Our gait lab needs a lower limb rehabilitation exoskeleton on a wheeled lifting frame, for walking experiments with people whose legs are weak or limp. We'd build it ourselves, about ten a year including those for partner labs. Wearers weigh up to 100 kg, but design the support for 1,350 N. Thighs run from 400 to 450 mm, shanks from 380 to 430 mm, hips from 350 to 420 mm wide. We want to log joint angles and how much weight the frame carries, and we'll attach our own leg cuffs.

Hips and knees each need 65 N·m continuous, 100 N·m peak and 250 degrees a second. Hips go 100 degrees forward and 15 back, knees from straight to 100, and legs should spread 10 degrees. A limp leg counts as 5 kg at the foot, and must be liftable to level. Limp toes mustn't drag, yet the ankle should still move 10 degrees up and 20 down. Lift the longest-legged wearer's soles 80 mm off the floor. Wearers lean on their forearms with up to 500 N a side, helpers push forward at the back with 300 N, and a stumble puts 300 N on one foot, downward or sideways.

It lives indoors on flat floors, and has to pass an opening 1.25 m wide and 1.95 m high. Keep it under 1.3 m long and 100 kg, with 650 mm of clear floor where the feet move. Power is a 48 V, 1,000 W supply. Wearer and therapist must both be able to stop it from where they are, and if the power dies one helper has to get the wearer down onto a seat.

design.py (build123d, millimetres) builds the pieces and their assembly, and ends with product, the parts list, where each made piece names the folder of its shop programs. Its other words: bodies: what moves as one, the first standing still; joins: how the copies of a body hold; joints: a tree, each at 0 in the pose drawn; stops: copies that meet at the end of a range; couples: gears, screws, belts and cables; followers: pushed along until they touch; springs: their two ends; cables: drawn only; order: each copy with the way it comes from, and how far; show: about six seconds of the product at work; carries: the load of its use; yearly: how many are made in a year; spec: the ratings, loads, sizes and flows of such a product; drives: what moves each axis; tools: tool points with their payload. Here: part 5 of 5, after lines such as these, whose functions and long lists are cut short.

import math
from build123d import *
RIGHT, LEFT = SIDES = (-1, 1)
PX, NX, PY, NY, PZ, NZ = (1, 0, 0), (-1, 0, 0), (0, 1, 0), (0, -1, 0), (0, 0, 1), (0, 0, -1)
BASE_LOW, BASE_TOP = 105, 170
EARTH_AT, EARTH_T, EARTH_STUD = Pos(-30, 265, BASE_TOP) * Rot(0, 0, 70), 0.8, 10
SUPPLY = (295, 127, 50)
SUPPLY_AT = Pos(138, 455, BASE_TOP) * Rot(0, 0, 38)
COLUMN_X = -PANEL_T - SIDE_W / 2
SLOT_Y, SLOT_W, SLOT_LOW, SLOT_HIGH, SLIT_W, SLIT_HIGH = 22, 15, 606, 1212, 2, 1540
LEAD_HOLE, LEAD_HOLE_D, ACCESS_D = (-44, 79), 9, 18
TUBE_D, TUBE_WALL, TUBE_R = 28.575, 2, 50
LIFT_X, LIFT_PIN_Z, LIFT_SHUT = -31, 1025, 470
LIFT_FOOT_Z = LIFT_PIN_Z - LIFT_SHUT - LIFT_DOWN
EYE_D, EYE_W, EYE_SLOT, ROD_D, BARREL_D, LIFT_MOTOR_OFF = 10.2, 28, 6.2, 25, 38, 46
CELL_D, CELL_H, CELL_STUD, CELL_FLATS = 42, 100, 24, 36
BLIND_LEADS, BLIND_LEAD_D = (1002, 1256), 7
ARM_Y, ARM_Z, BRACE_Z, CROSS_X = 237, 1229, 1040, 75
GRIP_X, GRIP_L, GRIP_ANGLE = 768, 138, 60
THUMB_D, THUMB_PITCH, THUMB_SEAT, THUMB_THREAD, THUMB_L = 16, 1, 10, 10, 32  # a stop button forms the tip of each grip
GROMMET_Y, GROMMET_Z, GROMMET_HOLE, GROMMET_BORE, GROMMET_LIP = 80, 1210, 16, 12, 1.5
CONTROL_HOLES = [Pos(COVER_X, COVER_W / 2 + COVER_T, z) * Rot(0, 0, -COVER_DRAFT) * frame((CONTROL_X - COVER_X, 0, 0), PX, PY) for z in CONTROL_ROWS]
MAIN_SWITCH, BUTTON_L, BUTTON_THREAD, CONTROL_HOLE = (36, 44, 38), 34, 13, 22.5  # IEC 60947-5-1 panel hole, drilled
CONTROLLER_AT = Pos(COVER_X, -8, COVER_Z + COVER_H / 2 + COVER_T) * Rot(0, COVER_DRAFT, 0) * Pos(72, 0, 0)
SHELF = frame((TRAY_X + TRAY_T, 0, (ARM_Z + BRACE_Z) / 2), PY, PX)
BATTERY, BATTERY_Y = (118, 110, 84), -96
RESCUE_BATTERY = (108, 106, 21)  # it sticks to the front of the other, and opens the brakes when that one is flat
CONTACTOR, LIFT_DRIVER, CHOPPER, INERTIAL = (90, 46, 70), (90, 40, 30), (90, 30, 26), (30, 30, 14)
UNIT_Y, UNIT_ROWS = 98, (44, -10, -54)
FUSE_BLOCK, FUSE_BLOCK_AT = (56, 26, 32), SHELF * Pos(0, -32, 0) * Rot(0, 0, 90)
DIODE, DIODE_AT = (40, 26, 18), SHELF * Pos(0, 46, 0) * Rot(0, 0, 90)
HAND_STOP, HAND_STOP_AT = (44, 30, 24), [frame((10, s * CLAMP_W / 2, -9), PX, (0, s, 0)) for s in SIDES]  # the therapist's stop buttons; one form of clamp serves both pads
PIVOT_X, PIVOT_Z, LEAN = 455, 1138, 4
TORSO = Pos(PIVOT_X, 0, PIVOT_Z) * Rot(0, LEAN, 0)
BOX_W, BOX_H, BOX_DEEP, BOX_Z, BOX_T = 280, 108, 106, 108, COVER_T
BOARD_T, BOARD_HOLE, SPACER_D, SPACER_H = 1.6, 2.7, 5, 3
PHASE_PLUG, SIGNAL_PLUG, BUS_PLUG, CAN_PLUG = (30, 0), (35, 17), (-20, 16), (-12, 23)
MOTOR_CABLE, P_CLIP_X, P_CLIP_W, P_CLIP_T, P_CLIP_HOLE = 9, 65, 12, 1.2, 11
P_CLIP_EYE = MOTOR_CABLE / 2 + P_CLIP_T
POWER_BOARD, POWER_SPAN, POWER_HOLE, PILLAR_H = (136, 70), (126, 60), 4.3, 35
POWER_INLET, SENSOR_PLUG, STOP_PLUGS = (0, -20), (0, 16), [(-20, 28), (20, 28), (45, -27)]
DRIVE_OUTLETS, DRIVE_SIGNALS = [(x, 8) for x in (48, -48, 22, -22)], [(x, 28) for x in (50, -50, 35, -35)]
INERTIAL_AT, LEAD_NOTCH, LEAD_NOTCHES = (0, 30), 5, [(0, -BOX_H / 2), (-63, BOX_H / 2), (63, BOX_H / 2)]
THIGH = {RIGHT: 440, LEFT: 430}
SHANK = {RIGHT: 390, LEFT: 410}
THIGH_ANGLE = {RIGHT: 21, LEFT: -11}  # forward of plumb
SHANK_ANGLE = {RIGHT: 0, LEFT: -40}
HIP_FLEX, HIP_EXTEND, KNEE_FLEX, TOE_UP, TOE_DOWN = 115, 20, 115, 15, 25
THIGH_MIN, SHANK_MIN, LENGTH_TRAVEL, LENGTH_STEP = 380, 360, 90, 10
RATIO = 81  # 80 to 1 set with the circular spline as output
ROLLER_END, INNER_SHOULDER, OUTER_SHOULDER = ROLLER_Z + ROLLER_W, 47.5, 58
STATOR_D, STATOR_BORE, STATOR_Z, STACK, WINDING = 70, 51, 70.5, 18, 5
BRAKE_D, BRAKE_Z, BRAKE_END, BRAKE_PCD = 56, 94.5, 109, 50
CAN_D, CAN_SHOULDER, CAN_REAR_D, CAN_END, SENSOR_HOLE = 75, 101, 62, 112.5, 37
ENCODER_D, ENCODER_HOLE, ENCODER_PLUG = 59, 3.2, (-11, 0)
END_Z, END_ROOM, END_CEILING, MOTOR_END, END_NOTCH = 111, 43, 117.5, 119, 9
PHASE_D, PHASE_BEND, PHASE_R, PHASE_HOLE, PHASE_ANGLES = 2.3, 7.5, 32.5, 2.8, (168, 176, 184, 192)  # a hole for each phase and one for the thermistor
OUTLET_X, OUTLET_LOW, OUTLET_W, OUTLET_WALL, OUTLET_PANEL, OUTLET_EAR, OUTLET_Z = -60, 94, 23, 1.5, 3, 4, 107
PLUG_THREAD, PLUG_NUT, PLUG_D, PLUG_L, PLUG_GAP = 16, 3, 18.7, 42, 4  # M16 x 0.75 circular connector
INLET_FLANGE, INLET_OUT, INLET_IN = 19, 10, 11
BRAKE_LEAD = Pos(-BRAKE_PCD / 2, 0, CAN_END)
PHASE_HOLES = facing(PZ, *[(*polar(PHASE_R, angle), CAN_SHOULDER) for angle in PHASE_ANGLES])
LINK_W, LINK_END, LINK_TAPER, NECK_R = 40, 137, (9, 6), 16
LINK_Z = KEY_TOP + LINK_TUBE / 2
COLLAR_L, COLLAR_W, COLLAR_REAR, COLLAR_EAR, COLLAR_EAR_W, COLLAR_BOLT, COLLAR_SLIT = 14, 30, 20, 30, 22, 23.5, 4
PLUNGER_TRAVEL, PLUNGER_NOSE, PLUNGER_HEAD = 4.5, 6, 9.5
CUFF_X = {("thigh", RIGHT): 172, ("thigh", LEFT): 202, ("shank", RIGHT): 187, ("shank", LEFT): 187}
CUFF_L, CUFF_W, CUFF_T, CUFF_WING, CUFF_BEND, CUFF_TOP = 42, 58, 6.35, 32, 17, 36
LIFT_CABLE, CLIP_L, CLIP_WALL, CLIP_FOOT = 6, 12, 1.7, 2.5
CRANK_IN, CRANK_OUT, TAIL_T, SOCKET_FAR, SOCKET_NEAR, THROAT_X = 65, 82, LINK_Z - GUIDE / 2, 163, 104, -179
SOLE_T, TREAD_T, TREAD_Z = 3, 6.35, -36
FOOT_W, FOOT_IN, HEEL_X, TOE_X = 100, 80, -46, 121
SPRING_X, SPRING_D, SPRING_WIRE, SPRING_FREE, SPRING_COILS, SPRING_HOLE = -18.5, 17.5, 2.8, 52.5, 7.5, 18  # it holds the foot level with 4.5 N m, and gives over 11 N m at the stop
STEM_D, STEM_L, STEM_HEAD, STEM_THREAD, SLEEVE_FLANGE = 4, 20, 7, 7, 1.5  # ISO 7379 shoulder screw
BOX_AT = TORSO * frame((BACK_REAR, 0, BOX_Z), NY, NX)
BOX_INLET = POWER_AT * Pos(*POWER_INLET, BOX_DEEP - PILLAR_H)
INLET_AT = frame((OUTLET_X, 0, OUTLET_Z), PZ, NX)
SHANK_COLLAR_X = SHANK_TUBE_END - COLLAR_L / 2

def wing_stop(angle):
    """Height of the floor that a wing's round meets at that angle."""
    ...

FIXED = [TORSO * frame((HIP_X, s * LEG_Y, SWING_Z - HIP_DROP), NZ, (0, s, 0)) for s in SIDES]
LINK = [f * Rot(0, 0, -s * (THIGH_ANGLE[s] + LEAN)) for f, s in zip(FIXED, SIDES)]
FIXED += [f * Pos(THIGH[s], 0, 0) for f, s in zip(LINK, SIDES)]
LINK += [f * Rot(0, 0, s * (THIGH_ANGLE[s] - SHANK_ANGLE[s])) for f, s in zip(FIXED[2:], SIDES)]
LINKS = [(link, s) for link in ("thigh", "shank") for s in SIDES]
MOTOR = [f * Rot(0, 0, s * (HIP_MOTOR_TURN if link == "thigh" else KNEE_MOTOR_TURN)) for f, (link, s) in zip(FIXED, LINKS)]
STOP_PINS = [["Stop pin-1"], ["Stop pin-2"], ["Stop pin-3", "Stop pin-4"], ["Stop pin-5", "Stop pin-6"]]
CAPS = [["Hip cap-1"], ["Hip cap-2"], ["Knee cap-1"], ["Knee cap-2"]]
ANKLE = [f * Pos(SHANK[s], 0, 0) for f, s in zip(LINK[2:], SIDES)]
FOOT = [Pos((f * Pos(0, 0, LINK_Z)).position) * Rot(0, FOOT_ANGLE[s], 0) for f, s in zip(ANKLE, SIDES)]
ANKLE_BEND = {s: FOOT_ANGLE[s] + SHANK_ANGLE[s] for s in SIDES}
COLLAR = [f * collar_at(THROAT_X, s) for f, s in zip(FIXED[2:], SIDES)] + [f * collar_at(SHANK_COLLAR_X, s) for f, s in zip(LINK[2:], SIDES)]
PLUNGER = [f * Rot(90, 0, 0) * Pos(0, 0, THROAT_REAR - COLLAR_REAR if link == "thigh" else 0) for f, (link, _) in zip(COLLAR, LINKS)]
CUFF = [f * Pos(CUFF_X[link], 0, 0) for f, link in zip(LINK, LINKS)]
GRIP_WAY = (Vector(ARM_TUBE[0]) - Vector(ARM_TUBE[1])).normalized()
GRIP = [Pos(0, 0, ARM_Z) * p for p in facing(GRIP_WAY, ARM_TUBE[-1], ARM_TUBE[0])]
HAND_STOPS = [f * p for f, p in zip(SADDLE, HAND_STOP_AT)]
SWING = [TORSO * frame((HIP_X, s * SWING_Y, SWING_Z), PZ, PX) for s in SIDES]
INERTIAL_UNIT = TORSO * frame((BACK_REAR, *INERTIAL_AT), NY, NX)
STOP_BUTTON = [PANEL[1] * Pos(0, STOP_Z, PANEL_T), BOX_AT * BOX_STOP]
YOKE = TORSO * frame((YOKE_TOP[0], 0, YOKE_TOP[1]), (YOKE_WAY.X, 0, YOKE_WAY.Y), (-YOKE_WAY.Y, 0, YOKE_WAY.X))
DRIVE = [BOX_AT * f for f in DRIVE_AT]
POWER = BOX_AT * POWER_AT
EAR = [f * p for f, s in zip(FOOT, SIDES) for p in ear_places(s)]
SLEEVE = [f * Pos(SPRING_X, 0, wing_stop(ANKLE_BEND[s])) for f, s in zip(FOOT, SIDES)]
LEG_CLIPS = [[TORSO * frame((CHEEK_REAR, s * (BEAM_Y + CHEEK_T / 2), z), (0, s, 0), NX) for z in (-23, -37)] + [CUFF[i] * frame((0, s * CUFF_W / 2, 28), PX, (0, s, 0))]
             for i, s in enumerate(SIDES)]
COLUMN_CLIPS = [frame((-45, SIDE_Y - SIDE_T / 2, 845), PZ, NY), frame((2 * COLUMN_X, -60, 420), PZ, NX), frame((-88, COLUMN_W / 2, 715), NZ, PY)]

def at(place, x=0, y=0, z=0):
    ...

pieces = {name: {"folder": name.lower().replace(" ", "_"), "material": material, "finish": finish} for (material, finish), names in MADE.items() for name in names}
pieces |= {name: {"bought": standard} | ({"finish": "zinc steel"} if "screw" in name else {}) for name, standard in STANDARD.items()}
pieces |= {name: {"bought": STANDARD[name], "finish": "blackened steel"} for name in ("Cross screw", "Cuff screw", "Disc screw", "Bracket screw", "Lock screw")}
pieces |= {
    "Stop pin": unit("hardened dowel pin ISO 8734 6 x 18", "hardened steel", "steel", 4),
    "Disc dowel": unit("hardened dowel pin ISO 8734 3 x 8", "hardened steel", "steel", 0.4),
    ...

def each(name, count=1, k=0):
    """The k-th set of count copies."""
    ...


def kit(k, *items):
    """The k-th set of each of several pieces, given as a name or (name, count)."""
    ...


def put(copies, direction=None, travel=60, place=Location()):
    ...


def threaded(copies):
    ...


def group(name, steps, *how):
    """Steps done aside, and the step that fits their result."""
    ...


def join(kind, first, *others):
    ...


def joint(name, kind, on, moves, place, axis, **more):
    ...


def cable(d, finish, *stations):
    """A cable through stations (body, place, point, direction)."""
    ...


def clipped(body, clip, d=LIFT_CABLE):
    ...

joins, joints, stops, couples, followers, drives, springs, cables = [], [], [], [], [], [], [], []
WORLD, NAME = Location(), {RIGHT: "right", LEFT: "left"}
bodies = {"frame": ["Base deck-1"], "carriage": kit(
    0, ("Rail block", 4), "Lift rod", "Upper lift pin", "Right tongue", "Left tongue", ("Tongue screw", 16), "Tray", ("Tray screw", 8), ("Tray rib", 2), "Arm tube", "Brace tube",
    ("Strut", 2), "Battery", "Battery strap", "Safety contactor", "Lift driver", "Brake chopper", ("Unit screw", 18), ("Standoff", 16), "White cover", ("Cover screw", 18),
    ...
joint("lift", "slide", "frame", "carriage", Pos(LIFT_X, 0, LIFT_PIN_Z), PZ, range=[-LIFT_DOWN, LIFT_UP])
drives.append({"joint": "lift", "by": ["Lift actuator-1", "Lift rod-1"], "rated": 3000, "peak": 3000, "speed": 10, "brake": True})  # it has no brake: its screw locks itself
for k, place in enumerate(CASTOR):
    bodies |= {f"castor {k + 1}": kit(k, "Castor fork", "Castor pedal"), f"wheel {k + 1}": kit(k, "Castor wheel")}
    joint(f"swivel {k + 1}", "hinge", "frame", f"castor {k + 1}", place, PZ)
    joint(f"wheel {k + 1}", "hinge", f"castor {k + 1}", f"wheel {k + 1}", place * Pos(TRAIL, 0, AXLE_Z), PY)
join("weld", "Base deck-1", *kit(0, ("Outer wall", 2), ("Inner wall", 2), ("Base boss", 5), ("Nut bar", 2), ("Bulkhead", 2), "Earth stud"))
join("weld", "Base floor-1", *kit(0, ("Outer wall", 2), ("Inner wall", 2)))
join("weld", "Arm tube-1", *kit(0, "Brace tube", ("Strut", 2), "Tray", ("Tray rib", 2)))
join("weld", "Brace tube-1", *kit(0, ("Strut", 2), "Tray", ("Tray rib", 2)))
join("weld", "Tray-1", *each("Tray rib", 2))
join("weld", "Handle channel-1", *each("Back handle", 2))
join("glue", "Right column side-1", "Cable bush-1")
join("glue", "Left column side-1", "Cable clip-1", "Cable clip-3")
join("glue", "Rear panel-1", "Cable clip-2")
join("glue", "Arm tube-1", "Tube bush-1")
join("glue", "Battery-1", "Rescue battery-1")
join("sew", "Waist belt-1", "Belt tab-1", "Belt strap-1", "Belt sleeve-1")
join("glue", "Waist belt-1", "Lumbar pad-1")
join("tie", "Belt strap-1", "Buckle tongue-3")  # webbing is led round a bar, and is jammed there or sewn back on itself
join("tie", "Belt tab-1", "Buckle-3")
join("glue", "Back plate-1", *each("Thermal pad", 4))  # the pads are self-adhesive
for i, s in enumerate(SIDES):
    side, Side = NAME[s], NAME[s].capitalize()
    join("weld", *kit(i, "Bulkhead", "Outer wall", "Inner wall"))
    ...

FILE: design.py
for k, (link, s) in enumerate(LINKS):
    side, thigh = NAME[s], link == "thigh"
    axis, limb, below = f"{side} {'hip' if thigh else 'knee'}", f"{side} {link}", f"{side} {'knee' if thigh else 'ankle'}"
    tube, collar = kit(0, f"{limb.capitalize()} tube", f"{limb.capitalize()} socket") if thigh else kit(k - 2, "Shank tube", "Collar")
    indexed, lock, collar_x = (tube, below, THIGH[s] + THROAT_X) if thigh else (f"Shank slider-{k - 1}", limb, SHANK_COLLAR_X)
    bodies[axis] += kit(k, ("Hanger screw", 6), "Motor can", "Stator", "Windings", "Brake", ("Brake screw", 3), "Encoder board", "Motor end", ("Motor end screw", 3), "Fixed hub", ("Shaft bearing outer", 2),
                        "Output bearing inner", "Bearing retainer", "Flexspline", ("Flexspline screw", 8), "Fork bearing inner", "Cable outlet", ("Outlet screw", 2),
                        "Motor socket", "Socket nut", "Motor plug") + STOP_PINS[k] + CAPS[k]
    bodies[limb] = [tube, *kit(k, "Output bearing outer", "Output drum", "Bearing ring", ("Ring screw", 12), "Circular spline", ("Spline screw", 12), "O-ring", "Link plate", ("Disc screw", 12),
                               "Encoder rod", "Joint magnet", "Fork", "Fork bearing outer", "Disc dowel", ("Tail screw", 4), ("Cross screw", 3))]
    bodies[lock] += [collar, *kit(k, "Cam lever", "Plunger body")]
    bodies[f"{limb} cuff"] = kit(k, "Cuff plate", "Cuff clamp", ("Cuff screw", 4)) + ([f"Leg clip-{3 * k + 3}"] if thigh else [])
    bodies[f"{axis} rotor"] = kit(k, "Rotor shaft", "Rotor hub", "Rotor", "Rotor magnet", "Rod bush", ("Shaft bearing inner", 2), "Bearing clip", "Key", "Wave generator", "Wave clip", "Brake disc")
    bodies[f"{limb} plunger"] = kit(k, "Plunger pin")
    join("glue", *kit(k, "Motor can", "Stator"))
    join("glue", *kit(k, "Rotor hub", "Rotor"))
    join("glue", *kit(k, "Rotor shaft", "Rotor magnet", "Rod bush"))
    join("glue", *kit(k, "Encoder rod", "Joint magnet"))
    join("press", *kit(k, "Rotor shaft", "Rotor hub", ("Shaft bearing inner", 2)))  # the bearings' k5 seats are drawn at their nominal size
    join("glue", *kit(k, "Fixed hub", ("Shaft bearing outer", 2)))
    join("press", *kit(k, "Link plate", "Encoder rod"))
    join("press", *kit(k, "Fixed hub"), *STOP_PINS[k])
    join("press", *kit(k, "Output drum", "Disc dowel"))
    join("glue", *kit(k, "Fork", "Fork bearing outer"))
    join("glue", *kit(k, "Motor can", "Fork bearing inner"))
    join("press", collar if thigh else indexed, *kit(k, "Travel pin"))
    join("snap", *kit(k, "Motor can"), *CAPS[k])
    if not thigh:
        join("clamp", tube, collar)
    bent = THIGH_ANGLE[s] + (LEAN if thigh else -SHANK_ANGLE[s])
    ends = [-HIP_EXTEND - bent, HIP_FLEX - bent] if thigh else [-bent, KNEE_FLEX - bent]
    drawn_out = THIGH[s] - THIGH_MIN if thigh else SHANK[s] - SHANK_MIN
    joint(axis, "hinge", axis, limb, FIXED[k] * Pos(0, 0, ROLLER_END), (0, 0, -s if thigh else s), range=ends)
    joint(f"{axis} rotor", "hinge", axis, f"{axis} rotor", FIXED[k] * Pos(0, 0, ROLLER_END), (0, 0, -s if thigh else s))
    cuff_ends = [LINK_END + CUFF_L / 2 - CUFF_X[link, s], collar_x - (COLLAR_L + CUFF_L) / 2 - CUFF_X[link, s]]
    joint(f"{limb} cuff", "slide", limb, f"{limb} cuff", CUFF[k] * Pos(0, 0, LINK_Z), PX, range=cuff_ends, holds_by=[f"Cuff clamp-{k + 1}", tube])
    joint(f"{limb} length", "slide", limb, below, COLLAR[k], (-s, 0, 0), range=[-drawn_out, LENGTH_TRAVEL - drawn_out],
          after={"lift": LENGTH_TRAVEL, f"{limb} plunger": PLUNGER_TRAVEL} | ({f"{limb} cuff": cuff_ends[0]} if thigh else {}), holds_by=[f"Plunger pin-{k + 1}", indexed])
    joint(f"{limb} plunger", "slide", lock, f"{limb} plunger", PLUNGER[k] * Pos(0, 0, COLLAR_REAR), PZ, range=[0, PLUNGER_TRAVEL], holds_by=kit(k, "Plunger body", "Plunger pin"))
    stops += [{"joint": f"{limb} cuff", "at": end, "between": [f"Cuff clamp-{k + 1}", met]} for end, met in zip(cuff_ends, (f"Fork-{k + 1}", collar))]
    stops += [{"joint": axis, "at": end, "between": [pin, f"Output drum-{k + 1}"]} for end, pin in zip(ends, 2 * STOP_PINS[k][::-s])]
    stops += [{"joint": f"{limb} length", "at": end - drawn_out, "between": [f"Travel pin-{k + 1}", tube]} for end in (0, LENGTH_TRAVEL)]
    couples.append({"follows": f"{axis} rotor", "drive": axis, "ratio": RATIO, "between": kit(k, "Wave generator", "Circular spline"), "unit": True})
    drives.append({"joint": axis, "by": kit(k, "Stator", "Rotor"), "rated": 75, "peak": 120, "speed": 300, "brake": True})  # 1.25 N m x 81 x 0.75; the board limits the peak; the brake holds 121 N m

ANKLE_SPRINGS = ["Ankle spring-1", "Left heel spring-1"]
for i, s in enumerate(SIDES):
    ankle, foot, sleeve = (f"{NAME[s]} {part}" for part in ("ankle", "foot", "spring sleeve"))
    ends, stroke = [-TOE_UP - ANKLE_BEND[s], TOE_DOWN - ANKLE_BEND[s]], [round(wing_stop(angle) - wing_stop(ANKLE_BEND[s]), 2) for angle in (TOE_DOWN, 0)]
    bodies[sleeve].append(ANKLE_SPRINGS[i])
    joint(ankle, "hinge", ankle, foot, FOOT[i], PY, range=ends)
    joint(sleeve, "slide", foot, sleeve, SLEEVE[i], PZ, range=stroke)
    stops += [{"joint": ankle, "at": end, "between": kit(i, "Shank slider", "Ankle block")} for end in ends]
    stops += [{"joint": sleeve, "at": end, "between": [f"Spring sleeve-{i + 1}", met]} for end, met in zip(stroke, (f"{foot.capitalize()} plate-1", f"Spring screw-{i + 1}"))]
    followers.append({"joint": sleeve, "between": kit(i, "Spring sleeve", "Shank slider"), "toward": 1})
    springs.append({"copy": ANKLE_SPRINGS[i], "from": [foot, at(FOOT[i], SPRING_X, 0, TREAD_Z)], "to": [sleeve, at(SLEEVE[i], z=-SLEEVE_FLANGE)]})

# Rails and cables
#   230 V: ends at the fused and switched inlet of the power supply on the base; an earth wire runs from there to a stud of its own.
#   48 V, 21 A: supply, red and dark 4 mm2 wires, supply diode, first pole of the main switch, input terminals of the safety contactor. The diode keeps the battery off the outside wires.
#   48 V battery, 40 A fuse: second pole of the main switch, the same input terminals. With the main switch off nothing draws on it.
#   48 V control, 1 A: from behind the main switch, 2 A fuse in the fuse block, controller cable, which also carries CAN and the watchdog line.
#   48 V switched, 40 A peak: contactor's output terminals, where the brake chopper lies, so that it stays with the drives after a stop; trunk cable (2 x 4 mm2 and
#     eight signal cores); power board; from there a 15 A fuse and a plugged lead to each of the four drive boards on the back plate.
#   48 V release line, 1 A: 2 A fuse, second contact of the safety relay, trunk cable, power board, each drive board. It feeds the brakes, and it alone enables the gate drivers.
#   48 V rescue line, 1 A: rescue battery, a 2 A fuse of its own, release switch, trunk cable, power board, each drive board. It opens all four brakes
#     without controller, bus or release line, and the switch's NC contacts hold the drives off meanwhile.
#   Each motor cable: 3 x 1.5 mm2 (14 A, 24 A peak) and four pairs of 0.14 mm2: brake (0.25 A), winding thermistor, 5 V for the encoder board, and its RS-485 line.
#     It ends in a keyed plug at the actuator, and in two at its drive board, which lowers the current as the winding passes 60 C. The controller and the power board each end the CAN bus with 120 ohms.
#   24 V, 5 A: 7.5 A fuse in the fuse block, lift driver, lift cable, actuator with its encoder and end switches. The load cell's cable ends at the lift driver; the inertial unit's at the power board.
#   The six stop buttons (2 NC each; the wearer has one under each thumb) lie in the safety relay's two channels: contactor and release line drop, the brakes close, and
#     the lift holds by its screw. Only the start button brings power back. For a rescue the release switch frees hips and knees, and a hex key through the rear panel winds the wearer down.
BLACK = "black rubber"
for finish, n in (("#8a2a2a rubber", -1), ("#2c2c3c rubber", 1)):
    cable(4, finish, ("frame", SUPPLY_AT, (-SUPPLY[0] / 2 - 8, 10 * n, SUPPLY[2] / 2), NX), ("frame", WORLD, (-55, 305 + 3 * n, BASE_TOP + 4), NX),
          ("frame", WORLD, (-92 + 3 * n, 342, BASE_TOP + 3), PY), ("frame", WORLD, (-55, 376 - 3 * n, BASE_TOP + 8), (1, 0, 0.3)), ("frame", WORLD, (-8, 290 + 6 * n, 260), (0, -0.6, 1)),
          ("frame", WORLD, (30, 110 + 3 * n, 450), (0.3, -0.8, 1)), ("frame", WORLD, (110, -95 + 6 * n, 690), (0.2, -0.2, 1)),
          ("carriage", WORLD, (195 + 9 * n, -258, 985), (0, -0.1, 1)), ("carriage", WORLD, (258 + 3 * n, -257, 1215), (0.2, 0, 1)),
          ("carriage", WORLD, (258 + 3 * n, -ARM_Y, ARM_Z + TUBE_D / 2 + 3.5), PY), ("carriage", WORLD, (190, 2.2 * n - GROMMET_Y, GROMMET_Z), NX),
          ("carriage", WORLD, (135, 2.2 * n - GROMMET_Y, GROMMET_Z), NX), ("carriage", DIODE_AT, (12, -5 * n, DIODE[2]), NZ))
cable(3.5, "#8c9c28 rubber", ("frame", SUPPLY_AT, (-SUPPLY[0] / 2 - 8, -24, SUPPLY[2] / 2), NX), ("frame", EARTH_AT, (18, 0, EARTH_T + 2.6), NX))
cable(6, BLACK, ("carriage", SHELF, (UNIT_Y - CONTACTOR[0] / 2, UNIT_ROWS[0] - 14, 62), NX), ("carriage", FUSE_BLOCK_AT, (18, -4, FUSE_BLOCK[2]), NZ))  # six cores, out and back
MAIN_REAR, BATTERY_SIDE = -BUTTON_THREAD - 1 - MAIN_SWITCH[2], BATTERY_Y + BATTERY[0] / 2
cable(7, BLACK, ("carriage", SHELF, (BATTERY_SIDE, -8, 72), PX), ("carriage", CONTROL_HOLES[0], (8, 10, MAIN_REAR), PZ))
cable(7, BLACK, ("carriage", DIODE_AT, (-12, 0, DIODE[2]), PZ), ("carriage", SHELF, (50, 8, 105), (1, -0.2, 0.1)), ("carriage", CONTROL_HOLES[0], (8, -2, MAIN_REAR), PZ))
cable(7, BLACK, ("carriage", CONTROL_HOLES[0], (10, -14, MAIN_REAR), NZ), ("carriage", SHELF, (UNIT_Y - 12, UNIT_ROWS[0] - 16, CONTACTOR[2]), NZ))
cable(3, BLACK, ("carriage", SHELF, (BATTERY_Y + RESCUE_BATTERY[0] / 2, -40, BATTERY[2] + 13), PX), ("carriage", FUSE_BLOCK_AT, (-18, 7, FUSE_BLOCK[2]), NZ))
cable(3, BLACK, ("carriage", FUSE_BLOCK_AT, (-18, -7, FUSE_BLOCK[2]), PZ), ("carriage", SHELF, (70, -58, 76), PX), ("carriage", CONTROL_HOLES[1], (-3, 5, -BUTTON_L), PZ))
cable(4, BLACK, ("carriage", CONTROL_HOLES[1], (-4, -4, -BUTTON_L), NZ), ("carriage", SHELF, (UNIT_Y + 26, -36, 68), (0, 1, -1.5)),
      ("carriage", SHELF, (UNIT_Y + 26, UNIT_ROWS[0] - CONTACTOR[1] / 2, 52), PY))
cable(3, BLACK, ("carriage", CONTROL_HOLES[2], (0, -5, -BUTTON_L), NZ), ("carriage", SHELF, (UNIT_Y + 28, UNIT_ROWS[0] + 15, CONTACTOR[2]), NZ))
for grip, s in zip(GRIP, SIDES):  # each grip's lead runs inside the arm tube
    setback, arm = TUBE_R * math.tan(math.radians(GRIP_ANGLE / 2)), Pos(0, 0, ARM_Z)
    cable(2.5, BLACK, *[("carriage", grip, (0, 0, z), NZ) for z in (THUMB_SEAT - THUMB_L, setback - GRIP_L)],
          *[("carriage", arm, (x, s * ARM_Y, 0), NX) for x in (GRIP_X - setback, CROSS_X + TUBE_R)], *[("carriage", arm, (CROSS_X, s * y, 0), (0, -s, 0)) for y in (ARM_Y - TUBE_R, 10.5)],
          *[("carriage", arm, (CROSS_X, s * 1.5, z), NZ) for z in (-9, -17)], ("carriage", SHELF, (UNIT_Y - CONTACTOR[0] / 2, UNIT_ROWS[0] + 6 + 2 * s, 62), PX))
for row, size, across in ((1, LIFT_DRIVER, -30), (2, CHOPPER, -15)):
    cable(5, BLACK, ("carriage", SHELF, (UNIT_Y + across, UNIT_ROWS[0] - CONTACTOR[1] / 2, 58), NY), ("carriage", SHELF, (UNIT_Y + across, UNIT_ROWS[row], size[2]), NZ))
cable(5, BLACK, ("carriage", CONTROLLER_AT, (0, 0, 0), NZ), ("carriage", WORLD, (100, 10, 1252), (1, 1, -0.5)), ("carriage", WORLD, (118, 50, 1222), (0, 1, -1)),
      ("carriage", SHELF, (UNIT_Y - 15, UNIT_ROWS[0], CONTACTOR[2]), NZ))
cable(11.5, BLACK, ("carriage", SHELF, (UNIT_Y - 15, UNIT_ROWS[0] + 15, CONTACTOR[2]), PZ), *[("carriage", WORLD, (x, GROMMET_Y, GROMMET_Z), PX) for x in (140, 150)],
      *[("carriage", BOX_AT * BOX_INLET, (0, 0, z), NZ) for z in (10, -10)], ("carriage", POWER, (*POWER_INLET, BOARD_T), NZ))
cable(3, BLACK, ("carriage", INERTIAL_UNIT, (0, INERTIAL[1] / 2, LEAD_NOTCH / 2), PY), ("carriage", BOX_AT, (0, BOX_T - BOX_H / 2, LEAD_NOTCH / 2), PY),
      ("carriage", BOX_AT, (0, -12, 20), PY), ("carriage", POWER, (14, POWER_BOARD[1] / 2 - 6, -12), PY), ("carriage", POWER, (14, POWER_BOARD[1] / 2 + 10, 6), PZ),
      ("carriage", POWER, (8, POWER_BOARD[1] / 2 - 5, 22), (-0.5, -1, 0)), ("carriage", POWER, (*SENSOR_PLUG, BOARD_T), NZ))
cable(LIFT_CABLE, BLACK, ("frame", WORLD, (LIFT_X - LIFT_MOTOR_OFF, 0, LIFT_FOOT_Z + 7), NZ), ("frame", WORLD, (COLUMN_X + LEAD_HOLE[0], -62, BASE_TOP + LEAD_HOLE[1]), NY),
      ("frame", WORLD, (COLUMN_X + LEAD_HOLE[0], -87, BASE_TOP + LEAD_HOLE[1]), NY), ("frame", WORLD, (-112, -106, 275), (-0.5, 0, 1)), ("frame", WORLD, (-124, -85, 350), (0, 0.5, 1)),
      *clipped("frame", COLUMN_CLIPS[1]), ("frame", WORLD, (-130, 50, 690), (0, 0.5, 1)), ("frame", WORLD, (-114, 96, 758), (1, 0.4, 0)), *clipped("frame", COLUMN_CLIPS[2]),
      ("frame", WORLD, (-69, 109, 600), (1, 1, 0)), ("carriage", WORLD, (-50, 128, 955), PZ),
      ("carriage", WORLD, (20, 118, 1000), PX), ("carriage", WORLD, (75, 118, 1002), PX), ("carriage", WORLD, (115, 112, 1060), PZ), ("carriage", SHELF, (UNIT_Y + 12, UNIT_ROWS[1], LIFT_DRIVER[2]), NZ))
cable(3, BLACK, ("frame", WORLD, (LIFT_X, CELL_D / 2, BASE_TOP + CELL_H / 2), PY), ("frame", WORLD, (-45, 62, 290), PZ), *clipped("frame", COLUMN_CLIPS[0]),
      ("frame", WORLD, (-30, 62, 878), PX), ("frame", WORLD, (-15, 62, 860), NZ), ("frame", WORLD, (-15, 62, 720), NZ), ("frame", WORLD, (-15, 46, 704), NY),
      ("frame", WORLD, (-15, 30, 720), PZ), ("carriage", WORLD, (-22, SLOT_Y + 2, 985), PZ),
      *[("carriage", WORLD, (x, SLOT_Y, BLIND_LEADS[0]), PX) for x in (-7, 5)],
      ("carriage", WORLD, (75, 40, 1004), PX), ("carriage", WORLD, (112, 80, 1060), PZ), ("carriage", SHELF, (UNIT_Y, UNIT_ROWS[1], LIFT_DRIVER[2]), NZ))
cable(4, BLACK, ("frame", STOP_BUTTON[0], (0, 0, -47), NZ), ("frame", WORLD, (-42, 0, 1565), NZ), ("frame", WORLD, (-96, 0, 1400), NZ),
      ("carriage", WORLD, (-96, 0, 1215), NZ), ("carriage", WORLD, (-78, 0, 1195), PX), ("carriage", WORLD, (-60, 0, 1215), PZ), ("carriage", WORLD, (-42, 6, 1266), (1, 0.5, 0)),
      *[("carriage", WORLD, (x, SLOT_Y, BLIND_LEADS[1]), PX) for x in (-10, 15)], ("carriage", WORLD, (80, 100, 1256), (1, 1, 0)), ("carriage", WORLD, (114, 116, 1222), NZ),
      ("carriage", SHELF, (UNIT_Y + 16, UNIT_ROWS[0], CONTACTOR[2]), NZ))
cable(4, BLACK, ("carriage", STOP_BUTTON[1], (0, 0, -47), NZ), ("carriage", POWER, (-45, 18, 42), PX), ("carriage", POWER, (*STOP_PLUGS[0], BOARD_T), NZ))
for s, hand_stop, plug, notch, over in ((RIGHT, HAND_STOPS[0], STOP_PLUGS[2], LEAD_NOTCHES[2][0], ((62, -4, 92), PY)),
                                        (LEFT, HAND_STOPS[1], STOP_PLUGS[1], LEAD_NOTCHES[1][0], ((-22, 22, 92), NX))):
    cable(4, BLACK, ("carriage", POWER, (*plug, BOARD_T), PZ), ("carriage", BOX_AT, *over), ("carriage", BOX_AT, (notch, 30, 30), NZ),
          *[("carriage", BOX_AT, (notch, BOX_H / 2 + y, LEAD_NOTCH / 2), PY) for y in (-BOX_T, 10)], ("carriage", TORSO, (-25, s * 85, 280), (0, s * 0.4, 1)),
          ("carriage", TORSO, (-16, s * 160, 326), (0.2, s, 0)), ("carriage", TORSO, (46, s * 190, 287), (1, s * 0.1, -1.3)), ("carriage", TORSO, (74, s * 188, 166), (0.05, 0, -1)),
          ("carriage", TORSO, (72, s * 190, 85), NZ), ("carriage", TORSO, (66, s * 236, 48), (0, s, 0)), ("carriage", TORSO, (84, s * 273, 84), (1, 0, 1)),
          ("carriage", hand_stop, (-HAND_STOP[0] / 2, 0, HAND_STOP[2] / 2), PX))

for k, (link, s) in enumerate(LINKS):
    i, thigh = SIDES.index(s), link == "thigh"
    body, clips, top = f"{NAME[s]} {'hip' if thigh else 'knee'}", LEG_CLIPS[i], SPACER_H + BOARD_T
    if thigh:  # each cable hangs slack enough for the widest pelvis, full flexion and the longest thigh
        run = [("carriage", TORSO, (-38, s * 125, -20), (-0.2, s, -0.6)), *clipped("carriage", clips[0], MOTOR_CABLE), ("carriage", TORSO, (-22, s * 300, -50), (1, s * 0.2, -0.8))]
    else:
        run = [("carriage", TORSO, (-42, s * 85, -32), (-0.2, s, -0.3)), *clipped("carriage", clips[1], MOTOR_CABLE), ("carriage", TORSO, (-30, s * 258, -90), (0.3, 0, -1)),
               (f"{NAME[s]} hip", FIXED[i], (40, s * 128, 70), (1, -s * 0.3, -0.3)), (f"{NAME[s]} thigh", CUFF[i], (-62, s * 62, 38), (1, -s * 0.7, -0.3)),
               *clipped(f"{NAME[s]} thigh cuff", clips[2], MOTOR_CABLE), (body, FIXED[k], (-175, s * 60, 85), (0, -s * 0.4, 1))]
    cable(MOTOR_CABLE, BLACK, ("carriage", DRIVE[k], (PHASE_PLUG[0] + 4, 0, top + MOTOR_CABLE / 2), PX), *[("carriage", DRIVE[k], (P_CLIP_X + x, 0, P_CLIP_EYE), PX) for x in (-6, 12)],
          *run, (body, MOTOR[k] * INLET_AT, (0, 0, PLUG_GAP + PLUG_L), NZ))
    cable(3, BLACK, ("carriage", DRIVE[k], (P_CLIP_X - 7, 3, P_CLIP_EYE), (-1, 1, 0)), ("carriage", DRIVE[k], (*SIGNAL_PLUG, top + 2), NX))  # the motor cable's four pairs
    for d, start, end, rise in ((5, DRIVE_OUTLETS[k], BUS_PLUG, 16), (2.5, DRIVE_SIGNALS[k], CAN_PLUG, 10)):
        cable(d, BLACK, *[("carriage", POWER, (*start, z), PZ) for z in (BOARD_T, rise)], *[("carriage", DRIVE[k], (*end, z), NZ) for z in (PILLAR_H + rise, top)])
    for hole, d in zip(PHASE_HOLES, (PHASE_D, PHASE_D, PHASE_D, 1.6)):  # three phases and the thermistor's pair; each lead ends in a crimp contact of the socket
        cable(d, BLACK, *[(body, MOTOR[k] * hole, (0, 0, z), PZ) for z in (STATOR_Z + STACK + WINDING - CAN_SHOULDER, 0)],
              (body, MOTOR[k] * hole, (-PHASE_BEND, 0, PHASE_BEND), NX), (body, MOTOR[k], (OUTLET_X + INLET_IN, 0.8 * hole.position.Y, CAN_SHOULDER + PHASE_BEND), NX))
    cable(1.2, BLACK, *[(body, MOTOR[k] * BRAKE_LEAD, (0, 0, z), PZ) for z in (BRAKE_END - CAN_END, 0)], (body, MOTOR[k], (-ENCODER_D / 2, -2, END_CEILING - 1.2), NX),
          (body, MOTOR[k], (OUTLET_X + INLET_IN, -2, OUTLET_Z + 5), NX))
    cable(2.6, BLACK, *[(body, MOTOR[k], (x, y, END_CEILING - 1.7), NX) for x, y in (ENCODER_PLUG, (-END_ROOM / 2, 2.4), (-ENCODER_D / 2, 2.4))],
          (body, MOTOR[k], (OUTLET_X + INLET_IN, 1, OUTLET_Z + 5), NX))


def drum_steps(k, hanger):
    """One actuator, built on its hanger. A sleeve presses each shaft bearing on by its inner ring; the outer rings slide into the hub."""
    def inner(*items):
        return put(kit(k, *items), NZ, 130, FIXED[k])

    def outer(*items):
        return put(kit(k, *items), PZ, 130, FIXED[k])

    def aside(name, direction, first, *steps):
        return group(f"{name} {k + 1}", [put(kit(k, first)), *steps], direction, 130, FIXED[k])

    rings = [kit(2 * k + n, "Shaft bearing outer", "Shaft bearing inner") for n in range(2)]
    return [
        put([hanger]),
        *aside("can", NZ, "Motor can", inner("Brake", "Brake disc"), outer(("Brake screw", 3)), inner("Stator", "Windings")),
        *aside("hub", NZ, "Fixed hub", put(STOP_PINS[k], PZ, 30, FIXED[k]),
               *aside("shaft", PZ, "Rotor shaft", outer("Rotor hub"), put(rings[1], NZ, 80, FIXED[k]), outer("Rotor"), outer("Rod bush")),
               put(rings[0], NZ, 60, FIXED[k]), inner("Bearing clip"), put(kit(k, "Key"), PX, 60, MOTOR[k])),
        outer(("Hanger screw", 6)),
        *aside("drum", NZ, "Output drum", inner("Disc dowel"), outer("Output bearing outer", "Output bearing inner"), outer("Bearing ring"), outer(("Ring screw", 12))),
        inner("Bearing retainer"), inner("Flexspline"), inner(("Flexspline screw", 8)), inner("Circular spline"), inner(("Spline screw", 12)),
        inner("Wave generator"), inner("Wave clip"), inner("O-ring"),
        *aside("plate", NZ, "Link plate", outer("Encoder rod")), inner(("Disc screw", 12)),
        outer("Rotor magnet"), outer("Joint magnet"), outer("Encoder board"), outer("Motor end"), outer(("Motor end screw", 3)),
        *aside("fork", PZ, "Fork", outer("Fork bearing outer", "Fork bearing inner")), inner(("Tail screw", 4)),
        *aside("outlet", PZ, "Cable outlet", put(kit(k, "Motor socket"), PX, 50, MOTOR[k]), put(kit(k, "Socket nut"), NX, 20, MOTOR[k])), outer(("Outlet screw", 2)),
        *[put([cap], PZ, 60, FIXED[k]) for cap in CAPS[k]],
    ]


def link_steps(k):
    """The telescope and the cuff carrier under one actuator."""
    (link, s), place = LINKS[k], LINK[k]
    if link == "thigh":
        Side = NAME[s].capitalize()
        telescope = [put([f"{Side} thigh tube-1"]), put([f"{Side} thigh socket-1"], PX, 100, place), put(each("Guide screw", 3, k), (0, -s, 0), 20, place)]
    else:
        telescope = [put(kit(k - 2, "Shank tube")), put(kit(k - 2, "Collar"), PX, 30, place), put(kit(k - 2, "Shank slider"), PX, 220, place)]
    telescope += [put(kit(k, "Travel pin"), PZ, 30, place), put(kit(k, "Plunger body", "Plunger pin"), PZ, 30, PLUNGER[k])]
    return [*group(f"telescope {k + 1}", telescope, PX, 90, place), put(each("Cross screw", 3, k), PY, 50, place), put(kit(k, "Cuff plate"), NZ, 30, place),
            put(kit(k, "Cuff clamp"), PZ, 40, place), put(each("Cuff screw", 4, k), PZ, 40, place), put(kit(k, "Cam lever"), PZ, 30, place)]


def leg_steps(i, s):
    side, Side, out = NAME[s], NAME[s].capitalize(), (0, s, 0)
    ears = [step for n in (2 * i, 2 * i + 1) for step in (put(kit(n, "Strap ear"), PZ, 20, EAR[n]), put(each("Instep screw", 3, n), PZ, 20, EAR[n]))]
    foot = [put([f"{Side} foot plate-1"]), put(kit(i, "Ankle block", "Heel cup", "Toe cap"), PZ, 70, FOOT[i]), put(each("Ankle screw", 4, i), NZ, 30, FOOT[i]),
            put(kit(i, "Sole"), NZ, 30, FOOT[i]), *ears, threaded(kit(i, "Instep strap")), *[threaded([copy]) for copy in kit(i, "Instep loop tape", "Instep hook tape")],
            *[put([copy], PZ, 60, FOOT[i]) for copy in (ANKLE_SPRINGS[i], *kit(i, "Spring sleeve", "Spring screw"))]]
    shank = [*drum_steps(i + 2, f"{Side} knee hanger-1"), *link_steps(i + 2), *[put([copy], (0, 0, k), 20, ANKLE[i]) for k, copy in zip(SIDES, each("Ankle bush", 2, i))],
             *group(f"{side} foot", foot, NZ, 60, FOOT[i]), put(kit(i, "Ankle pin"), out), put(kit(i + 2, "Pin clip"), (0, -s, 0), 10)]
    leg = [*drum_steps(i, f"{Side} hip hanger-1"), *link_steps(i),
           *group(f"{side} shank", shank, NZ, 90, LINK[i]), put(each("Socket screw", 4, i), NZ, 30, LINK[i]),
           put(each("Leg clip", 3, i)[2:], PZ, 15, LEG_CLIPS[i][2]),
           *[put([copy], (0, 0, k), 30, SWING[i]) for k, copy in zip(SIDES, each("Swing bush", 2, i))]]
    return [*group(f"{side} leg", leg, PX, 200, TORSO), put(kit(i, "Swing pin"), PX, 100, TORSO), put(kit(i, "Swing screw"), NX, 30, TORSO)]


def column_steps(i, s):
    side, Side, out, inward = NAME[s], NAME[s].capitalize(), (0, s, 0), (0, -s, 0)
    handle = [put(kit(i, "Handle flange")), put(kit(i, "Push handle"), out), put(kit(i, "Tube end"), NX)]
    plate = [put([f"{Side} column side-1"]), put(kit(i, "Rail"), inward), put(each("Rail screw", 10, i), inward), put(each("Rail block", 2, i), PZ, 400),
             put([f"{Side} tongue-1"], inward), put(each("Tongue screw", 8, i), inward), put(kit(i, "Foot bracket"), out), put(each("Bracket screw", 5, 2 * i + 1), out),
             *group(f"{side} handle", handle, out), put(each("Flange screw", 2, i), out)]
    return [*group(f"{side} column", plate, out, 120), put(each("Bracket screw", 5, 2 * i), PZ)]


def pelvis_steps(i, s):
    side, Side, out = NAME[s], NAME[s].capitalize(), (0, s, 0)
    arm = [put([f"{Side} hip arm-1"]), put(kit(i, "Width slide"), NX, 30, TORSO), put(each("Hip arm screw", 3, i), NX, 40, TORSO), put(kit(i, "Swing dowel"), PX, 50, TORSO),
           put(kit(i, "Hip pad"), (0, -s, 0), 30)]
    return [put([f"{Side} cheek-1"], out), put(each("Cheek screw", 2, i), out), put([f"{Side} pelvis hanger-1"], out), put(kit(i, "Pivot washer"), out),
            put(kit(i, "Pivot screw", "Lock screw"), out), *group(f"{side} hip arm", arm, PX, 40, TORSO),
            put(each("Width washer", 4, i), PX, 40, TORSO), put(each("Width screw", 4, i), PX, 40, TORSO), put(each("Leg clip", 3, i)[:2], NX, 20, TORSO)]


def armrest_steps(i):
    rest = [put(kit(i, "Pad saddle")), put(kit(i, "Arm pad"), PZ), put(each("Pad screw", 2, i), NZ)]
    return [*group(f"armrest {i + 1}", rest, PZ, 30), put(kit(i, "Pad clamp"), NZ, 30), put(each("Clamp screw", 4, i), NZ, 30)]


def strap_steps(name, buckle, webbing, direction, travel):
    return group(name, [put(buckle), threaded(webbing)], direction, travel, TORSO)


# The column's screws are tightened last, through its open back, with the tray on the tongues and the carriage run to each end: this sets the rails parallel.
order = [
    *group("base", [put(["Base deck-1"]), put(["Earth stud-1"], PZ), put(kit(0, ("Nut bar", 2), ("Base boss", 5), ("Bulkhead", 2)), NZ),
                    *[put([copy], NZ, 80) for copy in kit(0, ("Outer wall", 2), ("Inner wall", 2))],
                    put(["Base floor-1"], NZ), *[put(kit(k, "Castor head", "Castor fork", "Castor pedal", "Castor wheel"), NZ) for k in range(4)],
                    put(["Power supply-1"], PZ), put(each("Supply screw", 2), NZ, 90)]),
    put(["Load cell-1"], PZ), put(["Post nut-1"], PZ), put(["Lift post-1"], PZ), put(["Lift actuator-1", "Lift rod-1"], PZ), put(["Lower lift pin-1"], PY), put(["Pin clip-1"], NY, 10),
    *column_steps(0, RIGHT), *column_steps(1, LEFT), put(["Upper lift pin-1"], PY, 130), put(["Pin clip-2"], NY, 10),
    put(["Cable bush-1", "Cable clip-1"], NY, 20), put(["Cable clip-3"], PY), put(["Slot blind-1"], PX), put(each("Blind screw", 4), PX),
    put(["Front panel-1"], PX), put(each("Panel screw", 10), PX),
    *group("bracket", [put(["Arm tube-1"]), put(each("Strut", 2), NZ), put(["Brace tube-1"], NZ), put(["Tray-1"], NX), put(each("Tray rib", 2), NX, 90),
                       put(["Tube bush-1"], NZ, 20),
                       *[step for i in range(2) for step in group(f"grip {i + 1}", [put(kit(i, "Grip end")), put(kit(i, "Grip stop"), GRIP_WAY)], GRIP_WAY)]], PX),
    put(each("Tray screw", 8), PX, 100), put(["Column lid-1"], PZ), put(each("Lid screw", 4), PZ),
    *group("rear panel", [put(["Rear panel-1"]), put(["Stop button-1", "Cable clip-2"], NX), put(["Stop button nut-1"], PX)], NX), put(each("Panel screw", 10, 1), NX),
    put(["Earth lug-1"], PZ), put(["Earth nut-1"], PZ), put(kit(0, "Battery", "Safety contactor", "Lift driver", "Brake chopper", "Fuse block", "Supply diode"), PX, 100), put(["Battery strap-1"], PX, 100),
    put(each("Unit screw", 12), PX, 100), put(["Rescue battery-1"], PX, 100), put(each("Standoff", 4) + each("Standoff", 4, 2), NY, 20), put(each("Standoff", 4, 1) + each("Standoff", 4, 3), PY, 20),
    *armrest_steps(0), *armrest_steps(1), *[put(copies, out) for i, out in enumerate((NY, PY)) for copies in (each("Hand stop", 1, i), each("Hand stop screw", 2, i))],
    *group("pelvis", [put(["Pelvis beam-1"]), *pelvis_steps(0, RIGHT), *pelvis_steps(1, LEFT),
                      *[put(copies, NX, 60, TORSO) for copies in (["Back plate-1"], each("Back screw", 4), kit(0, ("Thermal pad", 4), ("Board spacer", 16), ("Strap anchor", 2), "Inertial unit"),
                                                                  each("Drive board", 4), kit(0, ("Board screw", 16), ("Anchor screw", 4)), each("Unit screw", 2, 6))]], NZ, 350),
    put(each("Hanger cap", 2), PZ), put(each("Clamp screw", 8, 1), PZ),
    *leg_steps(0, RIGHT), *leg_steps(1, LEFT), *[put(kit(k, "Motor plug"), NX, 15, place) for k, place in enumerate(MOTOR)],
    *[put(copies, NX, 60, TORSO) for copies in (each("P-clip", 4), each("P-clip screw", 4), each("Board pillar", 4), ["Power board-1"], each("Unit screw", 18)[14:])],
    *group("back box", [put(["Back box-1"]), put(["Stop button-2"], PY), put(["Stop button nut-2"], NY), put(["Grommet-3"], NX, 20, TORSO)], NX, 60, TORSO),
    put(each("Box screw", 4), PX, 30, TORSO),
    *group("cover", [put(["White cover-1"]), put(["Controller-1", "Controller face-1"], PZ), put(each("Cover screw", 2, 4), NZ, 30, CONTROLLER_AT), put(each("Grommet", 2), PX, 20),
                     put(kit(0, "Main switch", "Release switch", "Start button"), PZ, 50, CONTROL_HOLES[0]), put(each("Control nut", 3), NZ, 40, CONTROL_HOLES[0]),
                     put(["Main switch block-1"], NZ, 20, CONTROL_HOLES[0])], PX, 160),
    *[step for i, out in enumerate((NY, PY)) for step in (put(each("Notch filler", 2, i), out, 8), put(each("Cover screw", 4, i) + each("Cover screw", 18)[10 + 4 * i:14 + 4 * i], out, 20))],
    *group("belt", [put(["Lumbar plate-1"]), threaded(["Belt sleeve-1"]), put(["Waist belt-1"], PX, 20, TORSO), put(["Lumbar pad-1"], PZ, 110, TORSO),
                    *strap_steps("belt socket", ["Buckle-3"], ["Belt tab-1"], NZ, 80), *strap_steps("belt tongue", ["Buckle tongue-3"], ["Belt strap-1"], NZ, 80)], PX, 200, TORSO),
    put(each("Belt screw", 2), NZ, 30, TORSO), put(each("Belt screw", 2, 1), PZ, 30, TORSO),
    *group("vest", [put(["Vest back-1"]), put(each("Shoulder strap", 2), PX, 60, TORSO), put(each("Yoke loop tape", 2), NZ, 10, YOKE),
                    *group("yoke", [put(["Chest yoke-1"]), put(each("Yoke hook tape", 2), PZ, 10, YOKE)], PY, 260)], PX, 200, TORSO),
    put(kit(0, ("Harness washer", 2), ("Clamp strip", 2), ("Footman loop", 2)), PX, 20, TORSO), put(kit(0, ("Vest screw", 2), ("Strip screw", 6)), PX, 20, TORSO),
    put(each("Footman screw", 4), NX, 20, TORSO), put(each("Strap anchor", 2, 1), NX, 20, TORSO), *[put(kit(i, "Buckle", "Buckle tongue"), PX, 40, TORSO) for i in range(2)],
    threaded(each("Shoulder webbing", 2)), put(each("Strap loop", 4), PZ, 20, YOKE), put(each("Anchor screw", 4, 1), NX, 20, TORSO),
    *group("back handles", [put(["Handle channel-1"]), put(["Back handle-1"], NY), put(["Back handle-2"], PY)], NX, 60, TORSO), put(each("Channel screw", 4), NX, 80, TORSO),
    threaded(each("Leg strap", 2)), put(each("Tail strap", 2), NZ, 60, TORSO), put(each("Harness washer", 2, 1), NX, 20, TORSO), put(each("Vest screw", 2, 1), NX, 20, TORSO),
]

GAIT = [(28, 5, 0), (18, 16, 4), (0, 6, -8), (-12, 30, 14), (14, 62, 5), (30, 30, 0)]  # hip flexion, knee flexion and toe down through one stride; the wearer moves the ankles


def stride(phase):
    move = {}
    for s, (hip, knee, ankle) in zip(SIDES, (GAIT[phase % 6], GAIT[(phase + 3) % 6])):
        move |= {f"{NAME[s]} hip": hip - THIGH_ANGLE[s] - LEAN, f"{NAME[s]} knee": knee - THIGH_ANGLE[s] + SHANK_ANGLE[s], f"{NAME[s]} ankle": ankle - ANKLE_BEND[s]}
    return move


product = {
    "name": "Lower limb rehabilitation exoskeleton on a wheeled lifting frame",
    "yearly": 10,
    "pieces": pieces,
    "bodies": bodies,
    "joins": joins,
    "joints": joints,
    "stops": stops,
    "couples": couples,
    "followers": followers,
    "drives": drives,
    "springs": springs,
    "cables": cables,
    "order": order,
    "tools": [{"on": f"{NAME[s].capitalize()} foot plate-1", "at": at(f, 0, -s * FOOT_IN, TREAD_Z), "payload_kg": 5} for f, s in zip(FOOT, SIDES)],  # a 70 kg wearer's limp leg, or 70% of a 100 kg wearer's, taken at the foot
    "carries": [{"on": ["Back plate-1"], "newtons": 1350}],  # the wearer hangs in the harness, which is screwed to this plate
    "spec": {"grams": 84000, "volts": 48, "watts": 1000,
             "loads": [{"on": "Pad saddle-1", "newtons": 500}, {"on": "Back handle-1", "newtons": 300, "way": PX},
                       {"on": "Right foot plate-1", "newtons": 300, "at": at(FOOT[0], 0, FOOT_IN, TREAD_Z)},
                       {"on": "Right foot plate-1", "newtons": 300, "way": PY, "at": at(FOOT[0], 0, 0, TREAD_Z)}]},  # a stumble
    "show": [{"move": {"lift": 20, **stride(0)}, "seconds": 2}, *[{"move": stride(n), "seconds": 0.35, "steady": True} for n in range(1, 13)],
             {"move": {name: 0 for name in ("lift", *stride(0))}, "seconds": 2}],
}
